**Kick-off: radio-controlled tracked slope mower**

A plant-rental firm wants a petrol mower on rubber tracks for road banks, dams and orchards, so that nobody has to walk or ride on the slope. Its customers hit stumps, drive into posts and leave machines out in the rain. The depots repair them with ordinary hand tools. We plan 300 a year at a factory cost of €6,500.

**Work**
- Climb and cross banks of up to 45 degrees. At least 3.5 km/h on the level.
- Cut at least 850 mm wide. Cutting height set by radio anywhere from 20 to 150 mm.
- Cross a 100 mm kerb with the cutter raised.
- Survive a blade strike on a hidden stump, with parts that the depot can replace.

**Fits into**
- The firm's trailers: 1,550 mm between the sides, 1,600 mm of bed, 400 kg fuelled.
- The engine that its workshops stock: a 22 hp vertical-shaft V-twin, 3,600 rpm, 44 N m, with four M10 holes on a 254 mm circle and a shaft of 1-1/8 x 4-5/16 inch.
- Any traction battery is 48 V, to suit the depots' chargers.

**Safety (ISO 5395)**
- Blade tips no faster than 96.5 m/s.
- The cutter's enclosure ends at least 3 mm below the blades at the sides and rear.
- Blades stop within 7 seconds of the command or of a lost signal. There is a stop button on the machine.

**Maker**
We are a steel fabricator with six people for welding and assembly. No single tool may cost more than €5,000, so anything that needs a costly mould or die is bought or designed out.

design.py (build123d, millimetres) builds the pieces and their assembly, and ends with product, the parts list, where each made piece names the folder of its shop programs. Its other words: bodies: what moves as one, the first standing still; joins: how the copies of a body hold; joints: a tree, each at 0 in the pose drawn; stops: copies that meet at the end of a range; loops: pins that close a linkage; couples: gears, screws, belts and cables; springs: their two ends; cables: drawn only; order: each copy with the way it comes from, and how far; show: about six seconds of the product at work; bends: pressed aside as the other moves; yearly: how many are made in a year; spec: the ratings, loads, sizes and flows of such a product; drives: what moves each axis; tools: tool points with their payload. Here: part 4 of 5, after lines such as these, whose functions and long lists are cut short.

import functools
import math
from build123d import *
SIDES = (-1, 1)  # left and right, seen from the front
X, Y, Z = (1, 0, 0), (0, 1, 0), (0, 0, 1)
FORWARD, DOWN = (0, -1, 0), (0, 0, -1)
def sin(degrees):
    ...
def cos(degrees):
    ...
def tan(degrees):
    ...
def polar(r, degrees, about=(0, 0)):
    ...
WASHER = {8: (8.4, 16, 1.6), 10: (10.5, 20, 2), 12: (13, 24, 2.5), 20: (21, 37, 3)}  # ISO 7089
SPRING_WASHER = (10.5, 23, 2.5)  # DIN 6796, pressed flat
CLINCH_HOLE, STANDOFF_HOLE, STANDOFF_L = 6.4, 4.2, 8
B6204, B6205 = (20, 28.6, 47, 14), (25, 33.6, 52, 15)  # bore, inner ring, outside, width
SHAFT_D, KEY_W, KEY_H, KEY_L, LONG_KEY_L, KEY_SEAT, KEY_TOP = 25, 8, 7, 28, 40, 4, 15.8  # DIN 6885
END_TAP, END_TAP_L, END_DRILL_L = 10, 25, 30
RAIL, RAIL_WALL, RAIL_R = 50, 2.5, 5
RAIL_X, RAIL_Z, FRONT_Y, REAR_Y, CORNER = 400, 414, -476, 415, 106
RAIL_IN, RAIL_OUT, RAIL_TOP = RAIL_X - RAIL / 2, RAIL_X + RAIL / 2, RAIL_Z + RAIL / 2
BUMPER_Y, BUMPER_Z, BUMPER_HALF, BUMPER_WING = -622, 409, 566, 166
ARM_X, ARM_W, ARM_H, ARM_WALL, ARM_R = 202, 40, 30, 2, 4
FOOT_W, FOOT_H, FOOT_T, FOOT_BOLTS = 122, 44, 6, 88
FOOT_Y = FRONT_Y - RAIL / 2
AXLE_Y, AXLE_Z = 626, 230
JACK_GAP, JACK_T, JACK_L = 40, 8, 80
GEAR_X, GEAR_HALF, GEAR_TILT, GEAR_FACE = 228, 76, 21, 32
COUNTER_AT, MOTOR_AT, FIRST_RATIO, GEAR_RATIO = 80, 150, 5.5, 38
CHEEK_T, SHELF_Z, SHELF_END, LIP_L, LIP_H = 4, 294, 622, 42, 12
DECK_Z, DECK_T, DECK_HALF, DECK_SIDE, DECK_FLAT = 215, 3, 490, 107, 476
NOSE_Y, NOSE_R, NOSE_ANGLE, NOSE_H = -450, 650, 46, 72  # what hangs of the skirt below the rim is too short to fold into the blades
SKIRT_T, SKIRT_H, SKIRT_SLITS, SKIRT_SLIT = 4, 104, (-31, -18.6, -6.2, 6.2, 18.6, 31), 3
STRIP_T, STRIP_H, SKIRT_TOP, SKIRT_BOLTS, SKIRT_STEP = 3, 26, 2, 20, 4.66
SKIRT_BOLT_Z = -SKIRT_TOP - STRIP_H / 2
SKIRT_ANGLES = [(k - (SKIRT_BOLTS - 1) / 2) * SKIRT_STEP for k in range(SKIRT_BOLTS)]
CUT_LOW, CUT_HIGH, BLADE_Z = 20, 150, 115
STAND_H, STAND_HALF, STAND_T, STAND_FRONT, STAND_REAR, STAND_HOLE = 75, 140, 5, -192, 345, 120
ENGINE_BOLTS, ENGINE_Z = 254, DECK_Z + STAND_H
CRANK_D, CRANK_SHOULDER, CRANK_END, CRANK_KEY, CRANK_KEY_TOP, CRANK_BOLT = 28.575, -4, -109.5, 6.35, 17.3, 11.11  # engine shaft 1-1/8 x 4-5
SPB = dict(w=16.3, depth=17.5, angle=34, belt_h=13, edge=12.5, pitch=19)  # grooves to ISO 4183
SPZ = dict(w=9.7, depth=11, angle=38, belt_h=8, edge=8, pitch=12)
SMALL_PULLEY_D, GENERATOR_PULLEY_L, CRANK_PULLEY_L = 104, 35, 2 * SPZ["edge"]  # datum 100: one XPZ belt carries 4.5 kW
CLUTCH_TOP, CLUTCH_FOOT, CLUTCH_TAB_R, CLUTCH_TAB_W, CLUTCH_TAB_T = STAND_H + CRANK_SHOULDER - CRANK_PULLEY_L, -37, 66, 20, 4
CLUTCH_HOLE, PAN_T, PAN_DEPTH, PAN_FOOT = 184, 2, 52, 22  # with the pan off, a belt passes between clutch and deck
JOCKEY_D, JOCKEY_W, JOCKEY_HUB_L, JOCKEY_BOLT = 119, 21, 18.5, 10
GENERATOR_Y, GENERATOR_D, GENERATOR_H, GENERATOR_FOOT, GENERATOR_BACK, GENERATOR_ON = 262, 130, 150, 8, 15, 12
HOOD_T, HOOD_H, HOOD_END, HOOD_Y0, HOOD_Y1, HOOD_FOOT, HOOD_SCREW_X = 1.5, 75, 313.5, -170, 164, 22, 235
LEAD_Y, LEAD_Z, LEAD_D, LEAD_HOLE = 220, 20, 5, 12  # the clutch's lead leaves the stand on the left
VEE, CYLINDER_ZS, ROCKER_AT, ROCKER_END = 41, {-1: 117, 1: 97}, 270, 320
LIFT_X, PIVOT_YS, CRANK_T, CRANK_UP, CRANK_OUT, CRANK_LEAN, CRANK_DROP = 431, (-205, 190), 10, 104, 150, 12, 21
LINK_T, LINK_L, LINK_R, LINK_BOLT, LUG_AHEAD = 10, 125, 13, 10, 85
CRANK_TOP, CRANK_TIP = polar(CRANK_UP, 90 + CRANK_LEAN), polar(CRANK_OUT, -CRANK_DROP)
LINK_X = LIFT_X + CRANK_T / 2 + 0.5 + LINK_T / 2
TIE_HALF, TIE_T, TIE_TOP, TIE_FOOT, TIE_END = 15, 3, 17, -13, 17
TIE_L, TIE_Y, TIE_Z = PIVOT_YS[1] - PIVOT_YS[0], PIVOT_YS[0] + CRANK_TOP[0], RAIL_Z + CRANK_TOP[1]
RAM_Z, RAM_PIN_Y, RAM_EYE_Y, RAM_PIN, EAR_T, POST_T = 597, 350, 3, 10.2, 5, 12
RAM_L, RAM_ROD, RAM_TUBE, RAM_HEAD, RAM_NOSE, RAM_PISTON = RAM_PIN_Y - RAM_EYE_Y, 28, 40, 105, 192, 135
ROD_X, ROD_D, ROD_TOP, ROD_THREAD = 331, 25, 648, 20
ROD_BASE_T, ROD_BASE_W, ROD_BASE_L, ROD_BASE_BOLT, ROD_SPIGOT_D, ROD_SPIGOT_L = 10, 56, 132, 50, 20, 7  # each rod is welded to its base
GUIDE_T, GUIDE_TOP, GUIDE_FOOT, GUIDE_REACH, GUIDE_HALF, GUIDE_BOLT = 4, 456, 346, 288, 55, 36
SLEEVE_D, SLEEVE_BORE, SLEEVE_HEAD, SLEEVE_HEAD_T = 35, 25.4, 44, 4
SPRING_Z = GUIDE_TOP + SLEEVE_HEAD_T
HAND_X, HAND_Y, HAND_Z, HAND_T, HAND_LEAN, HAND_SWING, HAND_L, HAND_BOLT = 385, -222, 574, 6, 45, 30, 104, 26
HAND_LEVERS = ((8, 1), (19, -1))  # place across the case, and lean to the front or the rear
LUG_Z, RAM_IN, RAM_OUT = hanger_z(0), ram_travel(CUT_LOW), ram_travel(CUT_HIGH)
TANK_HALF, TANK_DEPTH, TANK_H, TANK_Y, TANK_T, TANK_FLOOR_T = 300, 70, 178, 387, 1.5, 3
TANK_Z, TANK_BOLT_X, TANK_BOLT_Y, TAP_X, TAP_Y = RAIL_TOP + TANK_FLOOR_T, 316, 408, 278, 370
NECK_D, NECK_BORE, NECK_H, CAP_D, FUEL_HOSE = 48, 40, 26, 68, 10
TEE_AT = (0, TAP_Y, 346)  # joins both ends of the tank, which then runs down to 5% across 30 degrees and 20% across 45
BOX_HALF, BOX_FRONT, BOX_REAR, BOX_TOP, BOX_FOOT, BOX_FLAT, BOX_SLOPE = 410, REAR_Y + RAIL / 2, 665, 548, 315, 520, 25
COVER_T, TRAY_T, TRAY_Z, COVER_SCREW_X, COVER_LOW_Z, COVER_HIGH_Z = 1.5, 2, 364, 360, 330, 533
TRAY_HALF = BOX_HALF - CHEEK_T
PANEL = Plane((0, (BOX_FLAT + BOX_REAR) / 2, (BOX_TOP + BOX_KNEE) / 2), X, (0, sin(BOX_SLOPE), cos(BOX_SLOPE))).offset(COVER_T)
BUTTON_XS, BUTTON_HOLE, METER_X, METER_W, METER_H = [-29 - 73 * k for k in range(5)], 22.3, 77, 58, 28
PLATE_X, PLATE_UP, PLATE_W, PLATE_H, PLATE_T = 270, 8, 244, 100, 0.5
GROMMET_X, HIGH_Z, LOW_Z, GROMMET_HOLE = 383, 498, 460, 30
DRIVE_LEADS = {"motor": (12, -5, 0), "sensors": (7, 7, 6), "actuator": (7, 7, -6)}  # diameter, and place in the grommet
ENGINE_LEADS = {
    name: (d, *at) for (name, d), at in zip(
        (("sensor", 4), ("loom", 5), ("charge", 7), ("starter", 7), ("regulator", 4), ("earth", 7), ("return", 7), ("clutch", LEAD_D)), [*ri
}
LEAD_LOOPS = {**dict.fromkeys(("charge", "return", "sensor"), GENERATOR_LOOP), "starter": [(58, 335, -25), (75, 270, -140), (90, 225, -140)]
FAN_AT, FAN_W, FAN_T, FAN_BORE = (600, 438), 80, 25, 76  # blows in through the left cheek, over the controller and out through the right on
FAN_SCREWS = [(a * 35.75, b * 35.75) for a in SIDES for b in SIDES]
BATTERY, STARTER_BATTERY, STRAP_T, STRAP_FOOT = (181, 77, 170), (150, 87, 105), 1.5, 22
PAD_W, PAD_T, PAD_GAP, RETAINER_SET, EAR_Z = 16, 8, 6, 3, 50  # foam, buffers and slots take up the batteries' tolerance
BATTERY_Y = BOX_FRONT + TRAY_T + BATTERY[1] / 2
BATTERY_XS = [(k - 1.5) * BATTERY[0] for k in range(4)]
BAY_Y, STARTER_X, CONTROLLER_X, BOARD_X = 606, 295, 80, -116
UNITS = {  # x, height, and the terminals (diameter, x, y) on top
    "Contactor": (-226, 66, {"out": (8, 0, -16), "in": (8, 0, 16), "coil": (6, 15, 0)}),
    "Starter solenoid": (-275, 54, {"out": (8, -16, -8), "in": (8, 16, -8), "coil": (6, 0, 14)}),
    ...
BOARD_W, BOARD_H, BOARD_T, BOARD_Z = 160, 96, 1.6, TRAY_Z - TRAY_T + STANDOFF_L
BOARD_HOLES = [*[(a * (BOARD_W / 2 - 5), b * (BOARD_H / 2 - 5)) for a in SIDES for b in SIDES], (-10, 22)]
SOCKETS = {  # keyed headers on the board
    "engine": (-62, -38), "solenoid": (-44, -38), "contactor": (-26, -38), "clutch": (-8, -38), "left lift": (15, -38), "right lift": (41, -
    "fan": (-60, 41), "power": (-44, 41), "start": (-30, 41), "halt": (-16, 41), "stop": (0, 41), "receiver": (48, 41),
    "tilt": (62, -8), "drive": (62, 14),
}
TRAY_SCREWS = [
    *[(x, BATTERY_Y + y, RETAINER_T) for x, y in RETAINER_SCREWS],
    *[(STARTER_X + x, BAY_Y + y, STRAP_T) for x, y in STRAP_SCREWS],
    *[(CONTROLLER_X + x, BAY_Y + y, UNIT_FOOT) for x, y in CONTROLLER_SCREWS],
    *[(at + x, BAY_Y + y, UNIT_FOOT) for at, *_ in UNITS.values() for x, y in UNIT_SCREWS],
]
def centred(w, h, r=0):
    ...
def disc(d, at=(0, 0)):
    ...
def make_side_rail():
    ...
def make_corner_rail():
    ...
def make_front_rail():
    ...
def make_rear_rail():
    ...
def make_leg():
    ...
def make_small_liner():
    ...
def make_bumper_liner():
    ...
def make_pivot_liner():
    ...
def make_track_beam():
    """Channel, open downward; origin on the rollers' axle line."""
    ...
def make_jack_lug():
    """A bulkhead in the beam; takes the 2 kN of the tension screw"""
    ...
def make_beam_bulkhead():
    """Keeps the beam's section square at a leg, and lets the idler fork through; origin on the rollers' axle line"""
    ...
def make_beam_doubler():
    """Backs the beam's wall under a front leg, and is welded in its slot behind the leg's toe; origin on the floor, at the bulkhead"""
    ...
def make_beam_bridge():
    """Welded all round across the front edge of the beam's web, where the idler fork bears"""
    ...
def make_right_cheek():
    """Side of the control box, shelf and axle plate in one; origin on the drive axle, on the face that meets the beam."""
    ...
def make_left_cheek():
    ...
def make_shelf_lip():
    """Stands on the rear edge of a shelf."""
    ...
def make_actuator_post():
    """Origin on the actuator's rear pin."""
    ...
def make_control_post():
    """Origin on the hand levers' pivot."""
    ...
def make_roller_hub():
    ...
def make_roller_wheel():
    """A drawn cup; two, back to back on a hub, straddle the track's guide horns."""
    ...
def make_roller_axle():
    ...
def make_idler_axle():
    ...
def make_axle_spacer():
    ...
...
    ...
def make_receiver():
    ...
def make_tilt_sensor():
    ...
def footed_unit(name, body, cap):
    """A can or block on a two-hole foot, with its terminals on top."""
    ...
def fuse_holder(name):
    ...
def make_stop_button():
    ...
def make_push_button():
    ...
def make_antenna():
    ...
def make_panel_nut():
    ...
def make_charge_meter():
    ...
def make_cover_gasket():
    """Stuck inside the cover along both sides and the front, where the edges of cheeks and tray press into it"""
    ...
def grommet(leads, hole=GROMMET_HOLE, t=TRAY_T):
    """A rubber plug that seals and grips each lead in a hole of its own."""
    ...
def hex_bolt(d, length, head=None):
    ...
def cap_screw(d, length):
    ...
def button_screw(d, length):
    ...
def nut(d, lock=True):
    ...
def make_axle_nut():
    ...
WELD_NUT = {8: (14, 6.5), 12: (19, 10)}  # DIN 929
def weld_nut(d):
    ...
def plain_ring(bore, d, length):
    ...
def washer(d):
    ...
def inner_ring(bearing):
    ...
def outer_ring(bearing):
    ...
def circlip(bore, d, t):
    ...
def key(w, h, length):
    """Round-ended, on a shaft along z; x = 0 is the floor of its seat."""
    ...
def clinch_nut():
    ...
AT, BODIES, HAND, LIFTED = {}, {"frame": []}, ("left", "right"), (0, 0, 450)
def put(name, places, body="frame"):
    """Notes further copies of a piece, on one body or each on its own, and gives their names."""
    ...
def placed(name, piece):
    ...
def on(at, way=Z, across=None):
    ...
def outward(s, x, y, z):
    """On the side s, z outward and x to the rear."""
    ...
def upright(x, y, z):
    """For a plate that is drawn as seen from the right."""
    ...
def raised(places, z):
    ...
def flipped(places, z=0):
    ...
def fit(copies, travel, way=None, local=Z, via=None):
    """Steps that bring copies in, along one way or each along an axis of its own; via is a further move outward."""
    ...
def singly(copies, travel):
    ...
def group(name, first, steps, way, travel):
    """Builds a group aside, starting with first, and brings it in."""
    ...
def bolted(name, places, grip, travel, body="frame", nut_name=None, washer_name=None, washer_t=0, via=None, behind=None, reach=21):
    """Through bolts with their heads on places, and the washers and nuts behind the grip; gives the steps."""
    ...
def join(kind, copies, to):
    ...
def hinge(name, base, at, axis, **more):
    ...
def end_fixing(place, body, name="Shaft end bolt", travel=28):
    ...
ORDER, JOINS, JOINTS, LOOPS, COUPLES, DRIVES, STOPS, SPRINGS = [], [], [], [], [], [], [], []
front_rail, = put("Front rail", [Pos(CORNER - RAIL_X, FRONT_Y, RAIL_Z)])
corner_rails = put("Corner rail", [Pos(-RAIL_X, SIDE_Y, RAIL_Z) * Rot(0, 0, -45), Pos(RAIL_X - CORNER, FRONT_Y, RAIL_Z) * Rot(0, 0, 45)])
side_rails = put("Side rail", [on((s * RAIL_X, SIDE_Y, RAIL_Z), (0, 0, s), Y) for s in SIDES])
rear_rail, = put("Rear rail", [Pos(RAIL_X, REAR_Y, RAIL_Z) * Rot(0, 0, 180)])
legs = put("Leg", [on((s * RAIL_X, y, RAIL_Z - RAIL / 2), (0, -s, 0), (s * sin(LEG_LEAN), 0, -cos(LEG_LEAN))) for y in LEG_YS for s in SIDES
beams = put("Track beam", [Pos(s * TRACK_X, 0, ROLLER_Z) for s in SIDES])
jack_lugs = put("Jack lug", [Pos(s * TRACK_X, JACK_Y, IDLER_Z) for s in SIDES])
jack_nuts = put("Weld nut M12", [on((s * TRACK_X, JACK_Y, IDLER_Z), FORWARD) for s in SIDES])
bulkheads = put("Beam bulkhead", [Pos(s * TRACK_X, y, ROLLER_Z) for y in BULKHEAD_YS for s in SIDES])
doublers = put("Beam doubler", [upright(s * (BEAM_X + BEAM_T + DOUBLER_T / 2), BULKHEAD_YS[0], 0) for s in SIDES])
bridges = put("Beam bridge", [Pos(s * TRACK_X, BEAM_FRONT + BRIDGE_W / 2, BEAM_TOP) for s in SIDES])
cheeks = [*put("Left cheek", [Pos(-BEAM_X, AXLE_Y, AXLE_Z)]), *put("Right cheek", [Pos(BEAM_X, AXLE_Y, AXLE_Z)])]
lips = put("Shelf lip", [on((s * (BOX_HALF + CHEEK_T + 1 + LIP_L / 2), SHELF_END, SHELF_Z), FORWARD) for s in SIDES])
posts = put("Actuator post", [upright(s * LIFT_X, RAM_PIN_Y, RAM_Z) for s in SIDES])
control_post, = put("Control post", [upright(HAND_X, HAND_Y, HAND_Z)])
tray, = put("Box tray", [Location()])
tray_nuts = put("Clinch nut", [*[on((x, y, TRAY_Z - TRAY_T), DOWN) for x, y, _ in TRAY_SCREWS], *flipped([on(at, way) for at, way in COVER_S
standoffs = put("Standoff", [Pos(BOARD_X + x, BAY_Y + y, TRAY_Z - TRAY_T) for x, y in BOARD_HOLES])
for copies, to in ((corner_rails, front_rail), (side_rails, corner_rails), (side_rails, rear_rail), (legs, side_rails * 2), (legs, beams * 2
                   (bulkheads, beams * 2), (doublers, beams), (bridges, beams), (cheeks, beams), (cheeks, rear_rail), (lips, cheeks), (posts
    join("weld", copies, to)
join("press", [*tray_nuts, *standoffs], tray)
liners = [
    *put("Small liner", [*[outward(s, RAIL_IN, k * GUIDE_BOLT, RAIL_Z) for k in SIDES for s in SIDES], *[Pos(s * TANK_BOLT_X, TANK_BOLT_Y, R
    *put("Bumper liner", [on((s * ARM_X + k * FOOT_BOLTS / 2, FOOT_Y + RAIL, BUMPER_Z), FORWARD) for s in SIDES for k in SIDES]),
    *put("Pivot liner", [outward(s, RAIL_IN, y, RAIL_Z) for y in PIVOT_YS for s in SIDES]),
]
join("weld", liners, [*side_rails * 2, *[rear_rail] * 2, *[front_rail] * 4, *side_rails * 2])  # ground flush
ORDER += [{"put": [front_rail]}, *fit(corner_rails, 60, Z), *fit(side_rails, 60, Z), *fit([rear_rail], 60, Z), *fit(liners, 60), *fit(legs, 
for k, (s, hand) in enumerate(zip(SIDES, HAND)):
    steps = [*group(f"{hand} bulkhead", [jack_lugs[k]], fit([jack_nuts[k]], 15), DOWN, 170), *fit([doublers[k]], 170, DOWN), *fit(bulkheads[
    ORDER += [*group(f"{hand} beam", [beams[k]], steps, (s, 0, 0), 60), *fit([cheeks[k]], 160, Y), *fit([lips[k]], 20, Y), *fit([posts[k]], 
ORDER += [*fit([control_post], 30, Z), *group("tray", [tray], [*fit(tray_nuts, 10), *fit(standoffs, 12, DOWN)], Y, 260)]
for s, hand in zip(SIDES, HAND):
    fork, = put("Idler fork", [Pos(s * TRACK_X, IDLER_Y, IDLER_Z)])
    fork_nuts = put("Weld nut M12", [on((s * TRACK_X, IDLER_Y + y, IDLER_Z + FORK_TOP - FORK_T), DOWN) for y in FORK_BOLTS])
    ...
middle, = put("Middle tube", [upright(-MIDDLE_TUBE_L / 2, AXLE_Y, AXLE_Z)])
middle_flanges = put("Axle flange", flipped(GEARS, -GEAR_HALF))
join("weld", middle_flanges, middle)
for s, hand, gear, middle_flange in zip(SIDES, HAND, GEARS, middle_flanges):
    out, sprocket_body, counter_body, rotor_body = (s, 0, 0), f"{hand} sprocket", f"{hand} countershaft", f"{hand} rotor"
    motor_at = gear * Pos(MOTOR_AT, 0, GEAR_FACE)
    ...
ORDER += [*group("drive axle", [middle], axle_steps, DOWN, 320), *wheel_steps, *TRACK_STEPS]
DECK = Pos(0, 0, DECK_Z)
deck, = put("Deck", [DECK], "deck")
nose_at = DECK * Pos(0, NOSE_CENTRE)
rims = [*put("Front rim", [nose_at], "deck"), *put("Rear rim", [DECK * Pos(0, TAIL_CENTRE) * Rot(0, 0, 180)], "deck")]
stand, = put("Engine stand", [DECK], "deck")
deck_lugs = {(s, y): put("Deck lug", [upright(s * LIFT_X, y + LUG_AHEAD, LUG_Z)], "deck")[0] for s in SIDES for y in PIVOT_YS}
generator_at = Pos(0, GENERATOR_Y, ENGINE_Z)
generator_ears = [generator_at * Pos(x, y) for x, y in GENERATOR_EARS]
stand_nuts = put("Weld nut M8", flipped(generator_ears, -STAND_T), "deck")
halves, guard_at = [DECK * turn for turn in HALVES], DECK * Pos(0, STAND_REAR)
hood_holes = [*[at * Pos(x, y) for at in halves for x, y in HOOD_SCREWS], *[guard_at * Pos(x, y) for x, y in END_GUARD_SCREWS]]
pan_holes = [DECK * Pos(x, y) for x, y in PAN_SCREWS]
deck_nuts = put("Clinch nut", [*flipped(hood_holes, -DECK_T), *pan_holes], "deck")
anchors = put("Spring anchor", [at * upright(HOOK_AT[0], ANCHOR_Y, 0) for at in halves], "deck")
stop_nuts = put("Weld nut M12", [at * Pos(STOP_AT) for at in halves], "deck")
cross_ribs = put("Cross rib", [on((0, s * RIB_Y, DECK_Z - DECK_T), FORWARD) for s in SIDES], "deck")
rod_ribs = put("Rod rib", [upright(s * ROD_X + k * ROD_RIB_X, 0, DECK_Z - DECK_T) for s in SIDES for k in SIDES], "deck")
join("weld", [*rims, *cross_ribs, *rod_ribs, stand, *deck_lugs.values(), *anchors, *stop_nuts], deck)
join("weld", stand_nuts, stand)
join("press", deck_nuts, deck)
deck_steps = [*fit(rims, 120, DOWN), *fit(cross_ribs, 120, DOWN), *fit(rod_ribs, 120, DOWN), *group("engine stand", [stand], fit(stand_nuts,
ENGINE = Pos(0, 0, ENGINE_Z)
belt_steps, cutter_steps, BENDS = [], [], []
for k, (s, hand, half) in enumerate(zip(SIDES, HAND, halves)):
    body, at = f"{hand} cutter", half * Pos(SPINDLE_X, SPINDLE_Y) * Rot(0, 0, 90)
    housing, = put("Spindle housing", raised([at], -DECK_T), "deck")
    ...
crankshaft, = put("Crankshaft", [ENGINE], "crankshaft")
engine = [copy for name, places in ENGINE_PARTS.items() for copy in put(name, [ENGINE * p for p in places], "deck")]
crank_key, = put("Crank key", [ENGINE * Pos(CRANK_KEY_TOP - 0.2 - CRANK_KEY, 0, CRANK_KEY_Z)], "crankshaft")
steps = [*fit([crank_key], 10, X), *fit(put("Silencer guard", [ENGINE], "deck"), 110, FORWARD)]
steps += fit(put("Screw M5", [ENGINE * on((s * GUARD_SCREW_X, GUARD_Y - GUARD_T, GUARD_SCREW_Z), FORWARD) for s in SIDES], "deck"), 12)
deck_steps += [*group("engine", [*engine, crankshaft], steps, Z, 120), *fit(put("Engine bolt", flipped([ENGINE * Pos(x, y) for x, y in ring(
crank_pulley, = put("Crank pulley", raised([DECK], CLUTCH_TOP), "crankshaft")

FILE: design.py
generator, armature = *put("Generator", [generator_at], "deck"), *put("Generator rotor", [generator_at], "generator")
generator_key, = put("Key", [generator_at * Pos(SHAFT_D / 2 - KEY_SEAT, 0, GENERATOR_KEY_Z)], "generator")
generator_pulley, = put("Generator pulley", flipped([generator_at], CRANK_SHOULDER), "generator")
steps = [*fit([generator_key], 10, X), *fit([generator_pulley], 45, DOWN), *end_fixing(flipped([generator_at], CRANK_SHOULDER - GENERATOR_PULLEY_L)[0], "generator")]
deck_steps += [*group("generator", [generator, armature], steps, Z, 100), *fit(put("Washer M8", raised(generator_ears, GENERATOR_FOOT), "deck"), 10)]
deck_steps += fit(put("Generator bolt", raised(generator_ears, GENERATOR_FOOT + WASHER[8][2]), "deck"), 25)
generator_belt, = put("Generator belt", raised([DECK], CLUTCH_TOP + SPZ["edge"]), "deck")
clutch = [*put("Clutch hub", [DECK], "crankshaft"), *put("Clutch pulley", [DECK], "crankshaft"), *put("Clutch field", [DECK], "deck")]
deck_steps += [*fit([crank_pulley], 200, DOWN), {"put": [generator_belt], "in_place": "wound"}, *fit(clutch, 180, DOWN), *end_fixing(flipped([DECK], CLUTCH_FOOT)[0], "crankshaft", "Crank bolt", 35)]
join("press", [crank_key, generator_key], [crankshaft, armature])
hinge("crankshaft", "deck", ENGINE.position, DOWN)
hinge("generator", "deck", generator_at.position, Z)
COUPLES.append({"follows": "generator", "drive": "crankshaft", "between": [generator_pulley, crank_pulley], "belt": generator_belt})
DRIVES.append({"joint": "crankshaft", "by": [engine[0], crankshaft], "rated": 44, "peak": 50, "speed": 21600})  # 22 hp at 3600 rpm: blade tips at 92 m/s
deck_steps += [*belt_steps, *fit(put("Lead grommet", [outward(-1, STAND_HALF, LEAD_Y, DECK_Z + LEAD_Z)], "deck"), 15)]
deck_steps += [*fit(put("Clutch pan", raised([DECK], -DECK_T), "deck"), 120, DOWN), *fit(put("Screw M5", flipped(pan_holes, -DECK_T - PAN_T), "deck"), 12)]
deck_steps += [*fit(put("Belt hood", halves, "deck"), 100, local=X, via=LIFTED), *fit(put("Belt guard", [guard_at], "deck"), 60, Y), *singly(put("Screw M5", raised(hood_holes, HOOD_T), "deck"), 12)]

# Guide rods and skirt
rod_ats = [DECK * Pos(s * ROD_X, 0, ROD_BASE_T) for s in SIDES]
rods, bases = put("Guide rod", rod_ats, "deck"), put("Rod base", raised(rod_ats, -ROD_BASE_T), "deck")
join("weld", rods, bases)
for s, hand, rod, base in zip(SIDES, HAND, rods, bases):
    deck_steps += group(f"{hand} guide rod", [base], fit([rod], 20), (s, 0, 0), 200)
deck_steps += bolted("Base bolt", [at * Pos(0, k * ROD_BASE_BOLT) for at in rod_ats for k in SIDES], ROD_BASE_T + DECK_T, 35, "deck", "Lock nut M10", "Washer M10", WASHER[10][2])
deck_steps += [*fit(put("Skirt", [nose_at], "deck"), 40, FORWARD), *fit(put("Clamp strip", [nose_at], "deck"), 40, FORWARD)]
deck_steps += bolted("Skirt screw", [nose_at * radial(NOSE_R + SKIRT_T + STRIP_T, a, SKIRT_BOLT_Z).location for a in SKIRT_ANGLES], DECK_T + SKIRT_T + STRIP_T + 0.06, 22, "deck", "Lock nut M6")  # the nuts bridge the rim's curve
ORDER += group("deck", [deck], deck_steps, DOWN, 700)
JOINTS.append({"name": "deck", "type": "slide", "on": "frame", "moves": "deck", "at": [ROD_X, 0, GUIDE_TOP], "axis": list(Z), "range": [CUT_LOW - BLADE_Z, CUT_HIGH - BLADE_Z]})

# Tank: seam welded and leak-tested
TANK = Pos(0, TANK_Y, TANK_Z)
tank_hood, tank_floor = *put("Tank hood", [TANK]), *put("Tank floor", [TANK])
tank_walls = put("Tank wall", [TANK * on((0, s * (TANK_DEPTH / 2 - TANK_T), TANK_H / 2), (0, s, 0), (-s, 0, 0)) for s in SIDES])
neck, = put("Filler neck", raised([TANK], TANK_H))
outlet_ats = [on((s * TAP_X, TAP_Y, RAIL_TOP), DOWN, (s, 0, 0)) for s in SIDES]
outlets = put("Weld nut M12", outlet_ats)
join("weld", [*tank_walls, tank_floor, neck], tank_hood)
join("weld", [*tank_walls, *outlets], tank_floor)
steps = [*fit(tank_walls, 20), *fit([tank_floor], 20, DOWN), *fit([neck, *outlets], 20), *fit(put("Fuel tap", raised(outlet_ats, WELD_NUT[12][1])), 15), *fit(put("Fuel cap", raised([TANK], TANK_H + NECK_H)), 30)]
ORDER += [*group("tank", [tank_hood], steps, Z, 200), *bolted("Frame bolt", [Pos(s * TANK_BOLT_X, TANK_BOLT_Y, TANK_Z) for s in SIDES], RAIL + TANK_FLOOR_T, 70, "frame", "Lock nut M8", "Washer M8", WASHER[8][2])]

# Control box
BAY = Pos(0, BAY_Y, TRAY_Z)
ORDER += fit([*put("Drive grommet", [on((s * GROMMET_X, BOX_FRONT, HIGH_Z), FORWARD, (s, 0, 0)) for s in SIDES]), *put("Engine grommet", [on((-GROMMET_X, BOX_FRONT, LOW_Z), FORWARD)])], 12)
for x in BATTERY_XS:
    ORDER += fit(put("Traction battery", [Pos(x, BATTERY_Y, TRAY_Z)]), 200)
retainer_at, strap_at, pad_y = Pos(0, BATTERY_Y, TRAY_Z), BAY * Pos(STARTER_X, 0), BATTERY[1] / 2 - 4 - PAD_W / 2
retainer, = put("Battery retainer", [retainer_at])
pads = put("Battery strip", [retainer_at * on((0, pad_y, BATTERY[2] + PAD_GAP), DOWN)])
pads += put("Battery pad", [retainer_at * on((s * (2 * BATTERY[0] + PAD_GAP), pad_y, EAR_Z), (-s, 0, 0), Z) for s in SIDES])
join("glue", pads, retainer)  # these and the box's other glues are adhesive tape
ORDER += [*group("retainer", [retainer], singly(pads, 20), Z, 200), *fit(put("Starter battery", [strap_at]), 200)]
strap, = put("Battery strap", [strap_at])
seats = [((0, 0, STRAP_TOP), DOWN), *[((s * STRAP_X, 0, EAR_Z), (-s, 0, 0)) for s in SIDES], *[((0, s * STRAP_Y, STRAP_TOP - 18), (0, -s, 0)) for s in SIDES]]
pads = put("Battery pad", [strap_at * on(at, way) for at, way in seats])
join("glue", pads, strap)
ORDER += [*group("strap", [strap], singly(pads, 20), Z, 200), *fit(put("Motor controller", [BAY * Pos(CONTROLLER_X, 0)]), 200)]
for name, (x, *_) in UNITS.items():
    ORDER += fit(put(name, [BAY * Pos(x, 0)]), 200)
SENSOR_AT = (394, 553, 470)
ORDER += fit(put("Battery sensor", [Pos(SENSOR_AT)]), 200)
ORDER += fit(put("Screw M5", [Pos(x, y, TRAY_Z + t) for x, y, t in TRAY_SCREWS]), 14)
fan_at = upright(-TRAY_HALF, *FAN_AT)
ORDER += [*fit(put("Box fan", [fan_at]), 200, Z), *bolted("Fan screw", flipped([fan_at * Pos(y, z) for y, z in FAN_SCREWS], -CHEEK_T), CHEEK_T + FAN_T, 40, "frame", "Lock nut M4")]
BOARD, RECEIVER = Pos(BOARD_X, BAY_Y, BOARD_Z), BAY * Pos(CONTROLLER_X - 62, 14, CONTROLLER_H)
TILT = BAY * Pos(CONTROLLER_X - 86, SOCKETS["tilt"][1], CONTROLLER_H)
ORDER += [*fit(put("Relay board", [BOARD]), 200), *fit(put("Board screw", [BOARD * Pos(x, y, BOARD_T) for x, y in BOARD_HOLES]), 10), *fit(put("Receiver", [RECEIVER]), 100), *fit(put("Tilt sensor", [TILT]), 100)]
cover, gasket = *put("Box cover", [Location()]), *put("Cover gasket", [Location()])
buttons = [PANEL.location * Pos(x, 0) for x in BUTTON_XS]
switches = [*put("Stop button", buttons[:1]), *put("Push button", buttons[1:3]), *put("Power button", buttons[3:4]), *put("Antenna", buttons[4:])]
meter, plate = *put("Charge meter", [PANEL.location * Pos(METER_X, 0)]), *put("Data plate", [PANEL.location * Pos(PLATE_X, -PLATE_UP)])
JOINS += [["Receiver-1", "Motor controller-1", "glue"], ["Tilt sensor-1", "Motor controller-1", "glue"], [plate, cover, "glue"], [gasket, cover, "glue"], [meter, cover, "snap"]]
ORDER += group("cover", [cover], [*fit([gasket], 240, DOWN), *fit([*switches, meter, plate], 50), *fit(put("Panel nut", flipped(buttons, -COVER_T)), 45)], Z, 250)
ORDER += fit(put("Screw M5", raised([on(at, way) for at, way in COVER_SCREWS], COVER_T)), 12)

# Lift: guides, springs, cranks, links, tie bars and actuators
for s, hand, rod in zip(SIDES, HAND, rods):
    out, guide_at = (s, 0, 0), Pos(s * ROD_X, 0, GUIDE_TOP) * Rot(0, 0, 90 - 90 * s)
    bracket, sleeve = *put("Guide bracket", [guide_at]), *put("Guide sleeve", [guide_at])
    ORDER += group(f"{hand} guide", [bracket], [*fit([sleeve], 125), *fit(put("Sleeve circlip", flipped([guide_at], SLEEVE_CLIP_Z)), 10)], Z, 360)
    ORDER += bolted("Frame bolt", [outward(s, RAIL_OUT, k * GUIDE_BOLT, RAIL_Z) for k in SIDES], RAIL + GUIDE_T, 70, "frame", "Lock nut M8", "Washer M8", WASHER[8][2], behind=(-s * 60, 0, 0))
    spring, = put("Deck spring", [Pos(s * ROD_X, 0, SPRING_Z)])
    ORDER += [*fit([spring], 230), *fit(put("Washer M20", [Pos(s * ROD_X, 0, ROD_TOP)], "deck"), 35), *fit(put("Lock nut M20", [Pos(s * ROD_X, 0, ROD_TOP + WASHER[20][2])], "deck"), 30)]
    SPRINGS.append({"copy": spring, "from": ["frame", [s * ROD_X, 0, SPRING_Z]], "to": ["deck", [s * ROD_X, 0, ROD_TOP]]})

    tie_body, tie_pins = f"{hand} tie bar", []
    for end, y in zip(("front", "rear"), PIVOT_YS):
        crank_body, link_body = f"{hand} {end} crank", f"{hand} {end} link"
        top, tip, eye = (y + CRANK_TOP[0], TIE_Z), (y + CRANK_TIP[0], RAIL_Z + CRANK_TIP[1]), (y + LUG_AHEAD, LUG_Z)
        crank, = put("Bell crank", [upright(s * LIFT_X, y, RAIL_Z)], crank_body)
        bushes = [*put("Pivot bush", [upright(s * LIFT_X - CRANK_T / 2, y, RAIL_Z)], crank_body), *put("Small bush", [upright(s * LIFT_X - CRANK_T / 2, *top)], crank_body)]
        join("press", bushes, crank)
        ORDER += [*group(crank_body, [crank], fit(bushes, 15), out, 25), *fit(put("Crank sleeve", [outward(s, RAIL_OUT, y, RAIL_Z)]), 20)]
        ORDER += bolted("Pivot bolt", [outward(s, RAIL_OUT + HAT_L["crank"], y, RAIL_Z)], HAT_L["crank"] + RAIL, 95, "frame", "Lock nut M12", "Washer M12", WASHER[12][2], behind=(0, 0, 100))
        link, = put("Hanger link", [on((s * LINK_X, *tip), X, (0, eye[0] - tip[0], eye[1] - tip[1]))], link_body)
        bushes = put("Small bush", [upright(s * LINK_X - LINK_T / 2, *at) for at in (tip, eye)], link_body)
        join("press", bushes, link)
        pins = [outward(s, LIFT_X + CRANK_T / 2, *at) for at in (tip, eye)]
        ORDER += [*group(link_body, [link], fit(bushes, 15), out, 20), *fit(put("Link sleeve", pins, [crank_body, "deck"]), 18), *fit(put("Link bolt", raised(pins, HAT_L["link"]), [crank_body, "deck"]), 29)]
        ORDER += fit(put("Tie sleeve", [on((s * LIFT_X, *top), (k, 0, 0)) for k in SIDES], tie_body), 12)
        tie_pins.append(outward(s, LIFT_X + TIE_HALF, *top))
        hinge(crank_body, "frame", (s * LIFT_X, y, RAIL_Z), X)
        hinge(link_body, crank_body, (s * LINK_X, *tip), X)
        LOOPS.append({"between": [link_body, "deck"], "at": [s * LINK_X, *eye], "axis": list(X)})
    tie, = put("Tie bar", [Pos(s * LIFT_X, TIE_Y, TIE_Z)], tie_body)
    ears = put("Tie ear", [on((s * LIFT_X + k * TIE_HALF, RAM_EYE_Y, RAM_Z), (k, 0, 0), (0, k, 0)) for k in SIDES], tie_body)
    join("weld", ears, tie)
    ORDER += [*group(tie_body, [tie], fit(ears, 15), Z, 60), *bolted("Short pin bolt", tie_pins, 2 * TIE_HALF, 50, tie_body, "Lock nut M10")]
    hinge(tie_body, f"{hand} front crank", (s * LIFT_X, TIE_Y, TIE_Z), X)
    LOOPS.append({"between": [tie_body, f"{hand} rear crank"], "at": [s * LIFT_X, TIE_Y + TIE_L, TIE_Z], "axis": list(X)})

    case_body, ram_body, ram_at = f"{hand} actuator", f"{hand} lift", on((s * LIFT_X, RAM_PIN_Y, RAM_Z), FORWARD, (-s, 0, 0))
    case = [put(f"Actuator {part}", [ram_at], case_body)[0] for part in ("case", "tube", "collar", "clevis")]
    ram, eye = *put("Actuator rod", [ram_at], ram_body), *put("Actuator eye", [ram_at], ram_body)
    ORDER += [*fit([*case, ram, eye], 80, Z), *bolted("Post pin bolt", [outward(s, LIFT_X + TIE_HALF, RAM_PIN_Y, RAM_Z)], 2 * TIE_HALF, 60, case_body, "Lock nut M10", reach=29)]
    ORDER += bolted("Long pin bolt", [outward(s, LIFT_X + TIE_HALF + EAR_T, RAM_EYE_Y, RAM_Z)], 2 * (TIE_HALF + EAR_T), 70, tie_body, "Lock nut M10", reach=29)
    hinge(case_body, "frame", ram_at.position, X)
    JOINTS.append({"name": ram_body, "type": "slide", "on": case_body, "moves": ram_body, "at": [s * LIFT_X, RAM_PIN_Y - RAM_NOSE, RAM_Z], "axis": list(FORWARD), "range": [RAM_IN, RAM_OUT]})
    LOOPS.append({"between": [ram_body, tie_body], "at": [s * LIFT_X, RAM_EYE_Y, RAM_Z], "axis": list(X)})
    STOPS += [{"joint": ram_body, "at": RAM_IN, "between": [ram, case[0]]}, {"joint": ram_body, "at": RAM_OUT, "between": [ram, case[1]]}]
    DRIVES.append({"joint": ram_body, "by": [case[0], ram], "rated": 1500, "peak": 2000, "speed": 6, "brake": True})

# Throttle and choke levers: their wires end on the engine, whose governor and flaps are not drawn
hand_at = Pos(HAND_X, HAND_Y, HAND_Z)
control, = put("Hand control", [hand_at])
levers = put("Hand lever", [hand_at * Pos(x, 0) * Rot(way * HAND_LEAN, 0, 0) for x, way in HAND_LEVERS], ["throttle", "choke"])
ORDER += [*fit([control, *levers], 120, Z), *fit(put("Control screw", [on((HAND_X - HAND_T, HAND_Y + s * HAND_BOLT, HAND_Z - 14), (-1, 0, 0)) for s in SIDES]), 18)]
for name, lever, (x, way) in zip(("throttle", "choke"), levers, HAND_LEVERS):
    hinge(name, "frame", AT[lever].position, (-way, 0, 0), range=[0, HAND_SWING], holds_by=[lever, control])

FILTER_AT = (-248, -80, 470)
ORDER += [*fit(put("Fuel filter", [on(FILTER_AT, Y)], "deck"), 250, Z), *fit(put("Fuel tee", [Pos(TEE_AT)]), 400, (0, sin(45), -cos(45)))]

# Cutters and bumper go on last
bumper, = put("Bumper", [Pos(0, BUMPER_Y, BUMPER_Z)])
arms = put("Bumper arm", [on((s * ARM_X, FOOT_Y - FOOT_T, BUMPER_Z), X, FORWARD) for s in SIDES])
feet = put("Bumper foot", [on((s * ARM_X, FOOT_Y, BUMPER_Z), FORWARD) for s in SIDES])
join("weld", arms * 2, [bumper, bumper, *feet])

ORDER += [*cutter_steps, *group("bumper", [bumper], [*fit(arms, 30, Y), *fit(feet, 20, Y)], FORWARD, 100)]
ORDER += bolted("Bumper bolt", [AT[foot] * Pos(k * FOOT_BOLTS / 2, 0, FOOT_T) for foot in feet for k in SIDES], FOOT_T + RAIL, 77, "frame", "Lock nut M10", "Washer M10", WASHER[10][2], via=(0, 0, 100))

# Screws that go into tapped holes or weld nuts are set with medium thread locker, which is not listed as a join
SCREWS = {
    "Fork bolt": ("ISO4017", 12, 25), "Tension screw": ("ISO4017", 12, JACK_L), "Flange screw": ("ISO4762", 8, 25), "Motor screw": ("ISO4762", 6, 18),
    "Shaft end bolt": ("ISO4017", END_TAP, 25), "Housing bolt": ("ISO4017", 10, 16), "Screw M5": ("ISO7380", 5, 10), "Fan screw": ("ISO7380", 4, 35),
    "Jockey bolt": ("ISO4017", JOCKEY_BOLT, 30), "Tensioner bolt": ("ISO4017", 10, 80), "Stop bolt": ("ISO4017", 12, 55),
    "Engine bolt": ("ISO4017", 10, 25), "Generator bolt": ("ISO4017", 8, 25), "Base bolt": ("ISO4017", 10, 30), "Skirt screw": ("ISO7380", 6, 20),
    "Frame bolt": ("ISO4017", 8, 70), "Board screw": ("ISO7380", 3, 6), "Pivot bolt": ("ISO4017", 12, 90), "Link bolt": ("ISO4017", 10, 25),
    "Short pin bolt": ("ISO4017", 10, 45), "Control screw": ("ISO7380", 6, 16), "Bumper bolt": ("ISO4017", 10, 75),
}
SHANK_BOLTS = {"Blade bolt": (12, 1.75, 50), "Post pin bolt": (10, 1.5, 55), "Long pin bolt": (10, 1.5, 65)}  # ISO 4014: the plain shank takes the shear or the eye


def screw(name):
    kind, d, length = SCREWS[name]
    return {"ISO4017": hex_bolt, "ISO4762": cap_screw, "ISO7380": button_screw}[kind](d, length)


def shank_bolt(name):
    d, _, length = SHANK_BOLTS[name]
    return hex_bolt(d, length)


# ---------------------------------------------------------------- wiring, Bowden cables and fuel hose

RED, SLEEVED, LANE_Y = "#d2281e plastic", "black rubber", 550


def lead(d, finish, run, deck_run=(), body="frame"):
    """A cable along corners that are rounded to 5 d where there is room; from the end of run it hangs free to deck_run."""
    through = []
    for owner, corners in (("frame", run), ("deck", deck_run)):
        points = [Vector(c) for c in corners]
        ways = [(b - a).normalized() for a, b in zip(points, points[1:])]
        turns = [0, *[a.get_angle(b) / 2 for a, b in zip(ways, ways[1:])], 0]
        room = [(b - a).length / (tan(m) + tan(n) + 1e-6) for a, b, m, n in zip(points, points[1:], turns, turns[1:])]
        for k, (at, a, b, half) in enumerate(zip(points, ways[:1] + ways, ways + ways[-1:], turns)):
            r = min(5 * d, *room[max(k - 1, 0):k + 1])
            crown = [(at + (b - a).normalized() * (r / cos(half) - r), (a + b).normalized())] if half > 20 else []
            for p, way in [(at - a * (r * tan(half)), a), *crown, (at + b * (r * tan(half)), b)] if half > 8 else [(at, (a + b).normalized())]:
                if not through or math.dist(through[-1][1], tuple(p)) > 1.2 * d:
                    through.append([owner, [round(v, 1) for v in p], [round(v, 3) for v in way]])
    through[0][0] = body
    return {"d": d, "finish": finish, "through": through}


def stud(name, terminal):
    """Where a lug lies on a terminal of the contactor, the solenoid or a fuse holder."""
    x, height, terminals = UNITS[name]
    return (x + terminals[terminal][1], BAY_Y + terminals[terminal][2], TRAY_Z + height + 12)


def socket(name, rise=0):
    return (BOARD_X + SOCKETS[name][0], BAY_Y + SOCKETS[name][1], BOARD_Z + BOARD_T + rise)


def plug(k, rise=0):
    return (CONTROLLER_X + CONTROLLER_STUDS[k][0], BAY_Y + CONTROLLER_STUDS[k][1], TRAY_Z + CONTROLLER_H + 8 + rise)


def shifted(at, x=None, y=None, z=None):
    return tuple(old if new is None else new for old, new in zip(at, (x, y, z)))


def under_panel(x, depth):
    return tuple(PANEL.from_local_coords((x, 0, -depth)))


POLE_X, POLE_Y, POLE_Z = BATTERY[0] / 2 - 22, BATTERY_Y + 15 - BATTERY[1] / 2, TRAY_Z + BATTERY[2] + 6
PLUS, MINUS = (BATTERY_XS[0] - POLE_X, POLE_Y, POLE_Z), (BATTERY_XS[-1] + POLE_X, POLE_Y, POLE_Z)
PLUS_12, MINUS_12 = [(STARTER_X + s * (STARTER_BATTERY[0] / 2 - 22), BAY_Y + 15 - STARTER_BATTERY[1] / 2, TRAY_Z + STARTER_BATTERY[2] + 6) for s in SIDES]
CONTACTOR, SOLENOID, FUSE_BOX, GENERATOR_FUSE, MAIN_FUSE = [{terminal: stud(name, terminal) for terminal in unit[2]} for name, unit in UNITS.items()]
RECEIVER_AT = RECEIVER.position


def hoop(d, finish, a, b, y):
    return lead(d, finish, [a, shifted(a, y=y), shifted(b, y=y), b])


def drive_hole(s, name):
    """A lead's diameter, and the x and z of its hole in a drive grommet."""
    d, out, up = DRIVE_LEADS[name]
    return d, s * (GROMMET_X + out), HIGH_Z + up


def motor_lead(name, finish, s, k, motor_x):
    """From the controller, along the lane behind the batteries, over the rear rail and down to a track motor."""
    def ahead(r):
        return (s * motor_x, *polar(MOTOR_AT + r, 180 - GEAR_TILT, (AXLE_Y, AXLE_Z)))

    (d, x, z), drop = drive_hole(s, name), ahead(MOTOR_PLUG_R + 75)
    return lead(d, finish, [plug(k), shifted(plug(k), y=558, z=z - 8), (55 + s * 175, LANE_Y, z), (x, LANE_Y, z), (x, 418, z), shifted(drop, z=z), drop, ahead(MOTOR_PLUG_R)])


def actuator_lead(s, hand):
    (d, x, z), name = drive_hole(s, "actuator"), f"{hand} lift"
    run = [(s * 412, 305, RAM_Z - 37 + 5 * s), (s * 412, 305, z), (x, 380, z), (x, LANE_Y, z), (s * 300, LANE_Y, z - 5), (socket(name)[0] + s * 50, LANE_Y, z - 24), socket(name, 80), socket(name)]
    return lead(d, SLEEVED, run, body=f"{hand} actuator")


def engine_lead(name, start, lane, deck_run):
    """Through the engine grommet and round the tank, then free to the deck."""
    d, across, up = ENGINE_LEADS[name]
    x, z = across - GROMMET_X, LOW_Z + up
    loop = [(x + inward, y, z + rise) for inward, y, rise in LEAD_LOOPS.get(name, [])]
    return lead(d, SLEEVED, [*start(z), (x, lane, z), (x, 420, z), (x + 40, 375, z), *loop], deck_run)


def panel_lead(k, x, depth, turn_x, end, d=4):
    """From the panel, with a loop that lets the cover be lifted and laid aside."""
    z, back = 450 + 5 * k, BAY_Y + SOCKETS["stop"][1]
    out = [under_panel(x, depth), under_panel(x, max(depth + 28, 60)), (x + math.copysign(45, turn_x - x), 600, z), (turn_x, 600, z)]
    return lead(d, SLEEVED, [*out, (turn_x, back, z), *[(end[0], back, z)] * (back - end[1] > 40), shifted(end, z=z), end])


def bowden(k):
    """From the throttle or the choke lever, inward past the spring."""
    x, z = HAND_X + HAND_LEVERS[k][0], HAND_Z - 8
    return [(x, HAND_Y + 38, z), (x, -105 + 8 * k, z), (276, -90 + 8 * k, z), (276, -90 + 8 * k, 490)]


def on_pump(a, r):
    return tuple(ENGINE.position + PUMP.from_local_coords((r * cos(a), r * sin(a), 12)))


def on_head(across, up):
    return tuple(ENGINE.position + bank(1).from_local_coords((across, up, ROCKER_AT - 9)))


def on_generator(y, z):
    return [(-120, GENERATOR_Y + y, z), (-math.sqrt((GENERATOR_D / 2 - 6) ** 2 - y**2), GENERATOR_Y + y, z)]


# 48 V rail: four 12 V 20 Ah batteries in series, behind a 125 A fuse. The generator gives 56 V and up to 54 A, through two 16 mm2
#   leads and a 70 A fuse; a sensor on the batteries' minus lead holds their share of it to 6 A, and lowers the voltage when they
#   are warm. Fuse, contactor and controller are joined by 16 mm2. Each track motor takes 42 A at full torque and speed, 58 A at
#   its peak, from one half of the controller (2 x 60 A) through a red 3 x 6 mm2 lead; the black lead beside it carries the Hall
#   sensors and the brake. The generator alone feeds both at full speed up to 25 degrees, and at 2.7 km/h up 45.
#   The meter hangs on the controller.
# 12 V rail: the starter battery, charged by the engine's coil through its regulator, a 4 mm2 lead and a 20 A fuse. The starter
#   takes 120 A through the solenoid and returns by the earth lead (16 mm2). Behind a 15 A fuse the relay board feeds both lift
#   actuators (3 A each, 2 x 1.5 mm2), the blade clutch (4 A), the coils of solenoid and contactor, the box's fan (0.2 A) and the
#   engine loom (ignition stop, fuel solenoid).
# 5 V rail: the board's regulator, 0.1 A, for its processor, the actuators' potentiometers, the tilt sensor and the receiver. The
#   antenna stands on the panel, outside the steel box. The processor passes speed and steering on to the controller; past the
#   set tilt it halts tracks and blades, and then passes on only the way back. It sets the cutting height by the potentiometers,
#   and holds the leading actuator back whenever the two differ by 0.5 mm.
# The power button feeds the regulator, the fan and the relays' coils, so that nothing draws current when it is off. The stop button
#   opens the coils' supply: the contactor drops, the track brakes close, the clutch lets go and brakes the blades, the lift stops
#   and the ignition is earthed. The two other buttons start and halt the engine, which starts only with the clutch off; blades
#   and deck are worked by radio, and the clutch drops when the signal is lost.
# Lugs, their insulating boots and the plugs on the board are not drawn
CABLES = [
    *[hoop(6, SLEEVED, (x + POLE_X, POLE_Y, POLE_Z), (x + BATTERY[0] - POLE_X, POLE_Y, POLE_Z), POLE_Y + 22) for x in BATTERY_XS[:-1]],
    lead(7, RED, [PLUS, (-384, 470, POLE_Z), (-384, 520, 535), shifted(MAIN_FUSE["in"], z=500), shifted(MAIN_FUSE["in"], z=MAIN_FUSE["in"][2] - 2)]),
    lead(7, RED, [MAIN_FUSE["out"], GENERATOR_FUSE["out"]]),
    hoop(7, RED, GENERATOR_FUSE["out"], CONTACTOR["in"], 655),
    lead(7, RED, [CONTACTOR["out"], shifted(CONTACTOR["out"], y=552), (-50, 552, 430), plug(0, 3)]),
    lead(7, SLEEVED, [MINUS, shifted(SENSOR_AT, y=470, z=POLE_Z), shifted(SENSOR_AT, z=522), shifted(SENSOR_AT, z=429), (210, 553, 429), plug(7, 2)]),
    *[motor_lead(name, finish, s, k, x) for name, finish, ks, x in (("motor", RED, (2, 6), 336), ("sensors", SLEEVED, (3, 5), 352)) for s, k in zip(SIDES, ks)],
    engine_lead("charge", lambda z: [GENERATOR_FUSE["in"], shifted(GENERATOR_FUSE["in"], z=z)], 543, on_generator(-6, 425)),
    engine_lead("return", lambda z: [plug(1), shifted(plug(1), y=560, z=z), (-30, 538, z)], 538, on_generator(6, 425)),
    engine_lead("sensor", lambda z: [(SENSOR_AT[0] - 10, SENSOR_AT[1], SENSOR_AT[2] + 7), (355, 540, 482), (320, 526, 482), (-200, 526, 482)], 526, on_generator(0, 433)),
    panel_lead(5, METER_X - 15, 22, -5, plug(4)),
    lead(7, RED, [PLUS_12, shifted(PLUS_12, y=540), (150, 540, 484), shifted(SOLENOID["in"], y=540, z=484), shifted(SOLENOID["in"], y=540), SOLENOID["in"]]),
    engine_lead("starter", lambda z: [SOLENOID["out"], shifted(SOLENOID["out"], y=548)], 548, [(STARTER[0] - 70, STARTER[1], 370), (STARTER[0] - 50, STARTER[1], 370)]),
    engine_lead("earth", lambda z: [MINUS_12, shifted(MINUS_12, y=535), (150, 535, z)], 535, [(-200, 66, 345), (-119, 66, 345)]),
    hoop(4, RED, shifted(SOLENOID["in"], z=SOLENOID["in"][2] + 1), FUSE_BOX["in"], 646),
    engine_lead("regulator", lambda z: [FUSE_BOX["engine"], shifted(FUSE_BOX["engine"], y=556)], 554, [(x, REGULATOR_AT[1], ENGINE_Z + REGULATOR_AT[2]) for x in (-200, REGULATOR_AT[0])]),
    lead(3, RED, [FUSE_BOX["board"], shifted(FUSE_BOX["board"], y=545), shifted(socket("supply", 34), y=545), socket("supply", 34), socket("supply")]),
    lead(3, SLEEVED, [MINUS_12, (MINUS_12[0] - 30, 552, MINUS_12[2]), (200, 548, 445), (-25, 548, 445), shifted(socket("supply", 60), y=socket("supply")[1] + 5), shifted(socket("supply"), y=socket("supply")[1] + 5)]),
    engine_lead("loom", lambda z: [socket("engine"), shifted(socket("engine"), z=z), (-230, 548, z)], 548, [(-200, 55, 440), (-122, 55, 440)]),
    engine_lead("clutch", lambda z: [socket("clutch"), shifted(socket("clutch"), z=z), (-190, 556, z)], 556,
                [(x, y, DECK_Z + z) for x, y, z in ((-190, LEAD_Y, LEAD_Z), (-105, LEAD_Y, LEAD_Z), (-70, 170, 7), (0, 140, 7), (0, 86, 7), (0, 86, -16), (0, FIELD_R + 5, -27))]),
    lead(3, SLEEVED, [socket("fan"), socket("fan", 95), (-350, 640, 468), (FAN_T - TRAY_HALF, FAN_AT[0] + 37, FAN_AT[1] + 25)]),
    *[actuator_lead(s, hand) for s, hand in zip(SIDES, HAND)],
    lead(4, SLEEVED, [socket("solenoid"), socket("solenoid", 80), shifted(SOLENOID["coil"], z=socket("solenoid", 80)[2]), shifted(SOLENOID["coil"], z=SOLENOID["coil"][2] - 2)]),
    lead(4, SLEEVED, [socket("contactor"), shifted(socket("contactor"), z=CONTACTOR["coil"][2]), CONTACTOR["coil"]]),
    *[panel_lead(k, x, depth, 160, socket(name)) for k, (x, depth, name) in enumerate(zip(BUTTON_XS, (42, 34, 34, 34), ("stop", "halt", "start", "power")))],
    panel_lead(4, BUTTON_XS[4], 17, 160, tuple(RECEIVER_AT + (0, 18, 15)), d=3),
    lead(4, SLEEVED, [socket("receiver"), socket("receiver", 56), tuple(RECEIVER_AT + (-13.5, 14, 8))]),
    lead(3, SLEEVED, [socket("drive"), socket("drive", 24), (CONTROLLER_X - 95, socket("drive")[1], TRAY_Z + 32)]),
    lead(3, SLEEVED, [socket("tilt"), socket("tilt", 53), tuple(TILT.position + (-8, 0, 6))]),
    lead(4, SLEEVED, bowden(0), [(250, -190, 338), (200, -264, 322), (66, -268, 340), (66, -268, ENGINE_Z + 100)]),
    lead(4, SLEEVED, bowden(1), [on_head(76, 80), on_head(58, 80)]),
    lead(FUEL_HOSE, SLEEVED, [(-TAP_X, TAP_Y, 384), shifted(TEE_AT, x=-TAP_X), shifted(TEE_AT, x=TAP_X), (TAP_X, TAP_Y, 384)]),
    lead(FUEL_HOSE, SLEEVED, [shifted(TEE_AT, z=TEE_AT[2] + 5), shifted(TEE_AT, z=418), (-140, TAP_Y, 418)], [shifted(FILTER_AT, y=60), shifted(on_pump(-135, 84), x=FILTER_AT[0], z=FILTER_AT[2]), on_pump(-135, 42)]),
    lead(8, SLEEVED, [], [on_pump(-45, 42), on_pump(-45, 82), (-110, -268, 468), (-75, -268, 468)], "deck"),
]


if __name__ == "__main__":
    assembly = Compound(children=[
        *placed("Front rail", make_front_rail()),  # Front rail
        *placed("Corner rail", make_corner_rail()),  # Corner rail
        *placed("Side rail", make_side_rail()),  # Side rail
        *placed("Rear rail", make_rear_rail()),  # Rear rail
        *placed("Leg", make_leg()),  # Leg
        *placed("Track beam", make_track_beam()),  # Track beam
        *placed("Jack lug", make_jack_lug()),  # Jack lug
        *placed("Beam bulkhead", make_beam_bulkhead()),  # Beam bulkhead
        *placed("Beam doubler", make_beam_doubler()),  # Beam doubler
        *placed("Beam bridge", make_beam_bridge()),  # Beam bridge
        *placed("Weld nut M12", weld_nut(12)),  # Weld nut M12
        *placed("Left cheek", make_left_cheek()),  # Left cheek
        *placed("Right cheek", make_right_cheek()),  # Right cheek
        *placed("Shelf lip", make_shelf_lip()),  # Shelf lip
        *placed("Actuator post", make_actuator_post()),  # Actuator post
        *placed("Control post", make_control_post()),  # Control post
        *placed("Box tray", make_box_tray()),  # Box tray
        *placed("Clinch nut", clinch_nut()),  # Clinch nut
        *placed("Standoff", plain_ring(3, STANDOFF_HOLE, STANDOFF_L)),  # Standoff
        *placed("Small liner", make_small_liner()),  # Small liner
        *placed("Bumper liner", make_bumper_liner()),  # Bumper liner
        *placed("Pivot liner", make_pivot_liner()),  # Pivot liner
        *placed("Idler fork", make_idler_fork()),  # Idler fork
        *placed("Fork end", make_fork_end()),  # Fork end
        *placed("Washer M12", washer(12)),  # Washer M12
        *placed("Fork bolt", screw("Fork bolt")),  # Fork bolt
        *placed("Nut M12", nut(12, lock=False)),  # Nut M12
        *placed("Tension screw", screw("Tension screw")),  # Tension screw
        *placed("Idler", make_idler()),  # Idler
        *placed("Idler axle", make_idler_axle()),  # Idler axle
        *placed("Wheel bearing inner ring", inner_ring(B6204)),  # Wheel bearing inner ring
        *placed("Wheel bearing outer ring", outer_ring(B6204)),  # Wheel bearing outer ring
        *placed("Axle spacer", make_axle_spacer()),  # Axle spacer
        *placed("Axle nut", make_axle_nut()),  # Axle nut
        *placed("Roller hub", make_roller_hub()),  # Roller hub
        *placed("Roller wheel", make_roller_wheel()),  # Roller wheel
        *placed("Roller axle", make_roller_axle()),  # Roller axle
        *placed("Middle tube", make_middle_tube()),  # Middle tube
        *placed("Axle flange", make_axle_flange()),  # Axle flange
        *placed("Axle shim", make_axle_shim()),  # Axle shim
        *placed("Gear output", make_gear_output()),  # Gear output
        *placed("Gear countershaft", make_gear_countershaft()),  # Gear countershaft
        *placed("Gear input", make_gear_input()),  # Gear input
        *placed("Outer gear case", gear_case(outer=True)),  # Outer gear case
        *placed("Inner gear case", gear_case(outer=False)),  # Inner gear case
        *placed("Gear case bolt", make_gear_case_bolt()),  # Gear case bolt
        *placed("Motor stator", make_motor_stator()),  # Motor stator
        *placed("Motor brake", make_motor_brake()),  # Motor brake
        *placed("Motor rotor", make_motor_rotor()),  # Motor rotor
        *placed("Axle tube", make_axle_tube()),  # Axle tube
        *placed("Flange screw", screw("Flange screw")),  # Flange screw
        *placed("Motor screw", screw("Motor screw")),  # Motor screw
        *placed("Half shaft", make_half_shaft()),  # Half shaft
        *placed("Long key", key(KEY_W, KEY_H, LONG_KEY_L)),  # Long key
        *placed("Bearing carrier", make_bearing_carrier()),  # Bearing carrier
        *placed("Shaft bearing inner ring", inner_ring(B6205)),  # Shaft bearing inner ring
        *placed("Shaft bearing outer ring", outer_ring(B6205)),  # Shaft bearing outer ring
        *placed("Sprocket", make_sprocket()),  # Sprocket
        *placed("Bore circlip", circlip(B6205[2] - 8, CLIP_GROOVE_D, CLIP_T)),  # Bore circlip
        *placed("Shaft collar", make_shaft_collar()),  # Shaft collar
        *placed("End washer", make_end_washer()),  # End washer
        *placed("Shaft end bolt", screw("Shaft end bolt")),  # Shaft end bolt
        *placed("Track", make_track()),  # Track
        *placed("Deck", make_deck()),  # Deck
        *placed("Front rim", make_front_rim()),  # Front rim
        *placed("Rear rim", make_rear_rim()),  # Rear rim
        *placed("Engine stand", make_engine_stand()),  # Engine stand
        *placed("Deck lug", make_deck_lug()),  # Deck lug
        *placed("Weld nut M8", weld_nut(8)),  # Weld nut M8
        *placed("Cross rib", make_cross_rib()),  # Cross rib
        *placed("Rod rib", make_rod_rib()),  # Rod rib
        *placed("Spring anchor", make_spring_anchor()),  # Spring anchor
        *placed("Spindle housing", make_spindle_housing()),  # Spindle housing
        *placed("Spindle", make_spindle()),  # Spindle
        *placed("Key", key(KEY_W, KEY_H, KEY_L)),  # Key
        *placed("Pulley", make_pulley()),  # Pulley
        *placed("Spindle spacer", make_spindle_spacer()),  # Spindle spacer
        *placed("Washer M10", washer(10)),  # Washer M10
        *placed("Housing bolt", screw("Housing bolt")),  # Housing bolt
        *placed("Pulley collar", make_pulley_collar()),  # Pulley collar
        *placed("Blade bar", make_blade_bar()),  # Blade bar
        *placed("Blade", make_blade()),  # Blade
        *placed("Blade sleeve", make_blade_sleeve()),  # Blade sleeve
        *placed("Blade bolt", shank_bolt("Blade bolt")),  # Blade bolt
        *placed("Lock nut M12", nut(12)),  # Lock nut M12
        *placed("Spring washer", plain_ring(*SPRING_WASHER)),  # Spring washer
        *placed("Tensioner arm", make_tensioner_arm()),  # Tensioner arm

        *placed("Tensioner boss", make_tensioner_boss()),  # Tensioner boss
        *placed("Tensioner sleeve", make_tensioner_sleeve()),  # Tensioner sleeve
        *placed("Tensioner bolt", screw("Tensioner bolt")),  # Tensioner bolt
        *placed("Stop bolt", screw("Stop bolt")),  # Stop bolt
        *placed("Tensioner spring", make_tensioner_spring()),  # Tensioner spring
        *placed("Jockey hub", make_jockey_hub()),  # Jockey hub
        *placed("Jockey pulley", make_jockey_pulley()),  # Jockey pulley
        *placed("Jockey bolt", screw("Jockey bolt")),  # Jockey bolt
        *placed("Cutter belt", v_belt(SPB, CUTTER_WHEELS)),  # Cutter belt
        *placed("Crankshaft", make_crankshaft()),  # Crankshaft
        *placed("Crankcase", make_crankcase()),  # Crankcase
        *placed("Shroud", make_shroud()),  # Shroud
        *placed("Fan ring", make_fan_ring()),  # Fan ring
        *placed("Fan grille", make_fan_grille()),  # Fan grille
        *placed("Air cleaner", make_air_cleaner()),  # Air cleaner
        *placed("Cleaner lid", make_cleaner_lid()),  # Cleaner lid
        *placed("Carburettor", make_carburettor()),  # Carburettor
        *placed("Heat shield", make_heat_shield()),  # Heat shield
        *placed("Shield plate", make_shield_plate()),  # Shield plate
        *placed("Pump bracket", make_pump_bracket()),  # Pump bracket
        *placed("Fuel pump", make_fuel_pump()),  # Fuel pump
        *placed("Hose clip", make_hose_clip()),  # Hose clip
        *placed("Control bracket", make_control_bracket()),  # Control bracket
        *placed("Oil tube", make_oil_tube()),  # Oil tube
        *placed("Starter", make_starter()),  # Starter
        *placed("Regulator", make_regulator()),  # Regulator
        *placed("Silencer", make_silencer()),  # Silencer
        *placed("Lid knob", make_lid_knob()),  # Lid knob
        *placed("Rocker cover", make_rocker_cover()),  # Rocker cover
        *placed("Engine screw", make_engine_screw()),  # Engine screw
        *placed("Oil cap", make_oil_cap()),  # Oil cap
        *placed("Oil filter", make_oil_filter()),  # Oil filter
        *placed("Crank key", key(CRANK_KEY, CRANK_KEY, CRANK_KEY_L)),  # Crank key
        *placed("Crank pulley", make_crank_pulley()),  # Crank pulley
        *placed("Clutch hub", make_clutch_hub()),  # Clutch hub
        *placed("Clutch pulley", make_clutch_pulley()),  # Clutch pulley
        *placed("Clutch field", make_clutch_field()),  # Clutch field
        *placed("Clutch pan", make_clutch_pan()),  # Clutch pan
        *placed("Lead grommet", grommet([(LEAD_D, 0, 0)], LEAD_HOLE, STAND_T)),  # Lead grommet
        *placed("Crank bolt", hex_bolt(CRANK_BOLT, CRANK_BOLT_L, (15.9, 7.1))),  # Crank bolt
        *placed("Silencer guard", make_silencer_guard()),  # Silencer guard
        *placed("Screw M5", screw("Screw M5")),  # Screw M5
        *placed("Engine bolt", screw("Engine bolt")),  # Engine bolt
        *placed("Generator", make_generator()),  # Generator
        *placed("Generator rotor", make_generator_rotor()),  # Generator rotor
        *placed("Generator pulley", make_generator_pulley()),  # Generator pulley
        *placed("Washer M8", washer(8)),  # Washer M8
        *placed("Generator bolt", screw("Generator bolt")),  # Generator bolt
        *placed("Generator belt", v_belt(SPZ, GENERATOR_WHEELS)),  # Generator belt
        *placed("Belt hood", make_belt_hood()),  # Belt hood
        *placed("Belt guard", make_belt_guard()),  # Belt guard
        *placed("Rod base", make_rod_base()),  # Rod base
        *placed("Base bolt", screw("Base bolt")),  # Base bolt
        *placed("Lock nut M8", nut(8)),  # Lock nut M8
        *placed("Guide rod", make_guide_rod()),  # Guide rod
        *placed("Skirt", make_skirt()),  # Skirt
        *placed("Clamp strip", make_clamp_strip()),  # Clamp strip
        *placed("Skirt screw", screw("Skirt screw")),  # Skirt screw
        *placed("Lock nut M6", nut(6)),  # Lock nut M6
        *placed("Tank hood", make_tank_hood()),  # Tank hood
        *placed("Tank floor", make_tank_floor()),  # Tank floor
        *placed("Tank wall", make_tank_wall()),  # Tank wall
        *placed("Filler neck", make_filler_neck()),  # Filler neck
        *placed("Fuel tap", make_fuel_tap()),  # Fuel tap
        *placed("Fuel cap", make_fuel_cap()),  # Fuel cap
        *placed("Frame bolt", screw("Frame bolt")),  # Frame bolt
        *placed("Drive grommet", grommet(DRIVE_LEADS.values())),  # Drive grommet
        *placed("Engine grommet", grommet(ENGINE_LEADS.values())),  # Engine grommet
        *placed("Box fan", make_box_fan()),  # Box fan
        *placed("Fan screw", screw("Fan screw")),  # Fan screw
        *placed("Lock nut M4", nut(4)),  # Lock nut M4
        *placed("Traction battery", battery(BATTERY)),  # Traction battery
        *placed("Battery retainer", make_battery_retainer()),  # Battery retainer
        *placed("Battery strip", make_battery_strip()),  # Battery strip
        *placed("Battery pad", make_battery_pad()),  # Battery pad
        *placed("Starter battery", battery(STARTER_BATTERY)),  # Starter battery
        *placed("Battery strap", make_battery_strap()),  # Battery strap
        *placed("Motor controller", make_motor_controller()),  # Motor controller
        *placed("Contactor", footed_unit("Contactor", centred(46, 54, 6), centred(42, 50, 6))),  # Contactor
        *placed("Starter solenoid", footed_unit("Starter solenoid", disc(44), centred(44, 40, 5))),  # Starter solenoid
        *placed("Fuse box", fuse_holder("Fuse box")),  # Fuse box
        *placed("Generator fuse", fuse_holder("Generator fuse")),  # Generator fuse
        *placed("Main fuse", fuse_holder("Main fuse")),  # Main fuse
        *placed("Battery sensor", make_battery_sensor()),  # Battery sensor
        *placed("Relay board", make_relay_board()),  # Relay board
        *placed("Board screw", screw("Board screw")),  # Board screw
        *placed("Receiver", make_receiver()),  # Receiver
        *placed("Tilt sensor", make_tilt_sensor()),  # Tilt sensor
        *placed("Box cover", make_box_cover()),  # Box cover
        *placed("Cover gasket", make_cover_gasket()),  # Cover gasket
        *placed("Stop button", make_stop_button()),  # Stop button
        *placed("Push button", make_push_button()),  # Push button
        *placed("Power button", make_push_button()),  # Power button
        *placed("Antenna", make_antenna()),  # Antenna
        *placed("Charge meter", make_charge_meter()),  # Charge meter
        *placed("Data plate", make_data_plate()),  # Data plate
        *placed("Panel nut", make_panel_nut()),  # Panel nut
        *placed("Guide bracket", make_guide_bracket()),  # Guide bracket
        *placed("Guide sleeve", make_guide_sleeve()),  # Guide sleeve
        *placed("Sleeve circlip", circlip(SLEEVE_GROOVE_D, SLEEVE_D + 7, SLEEVE_CLIP_T)),  # Sleeve circlip
        *placed("Deck spring", make_deck_spring()),  # Deck spring
        *placed("Washer M20", washer(20)),  # Washer M20
        *placed("Lock nut M20", nut(20)),  # Lock nut M20
        *placed("Bell crank", make_bell_crank()),  # Bell crank
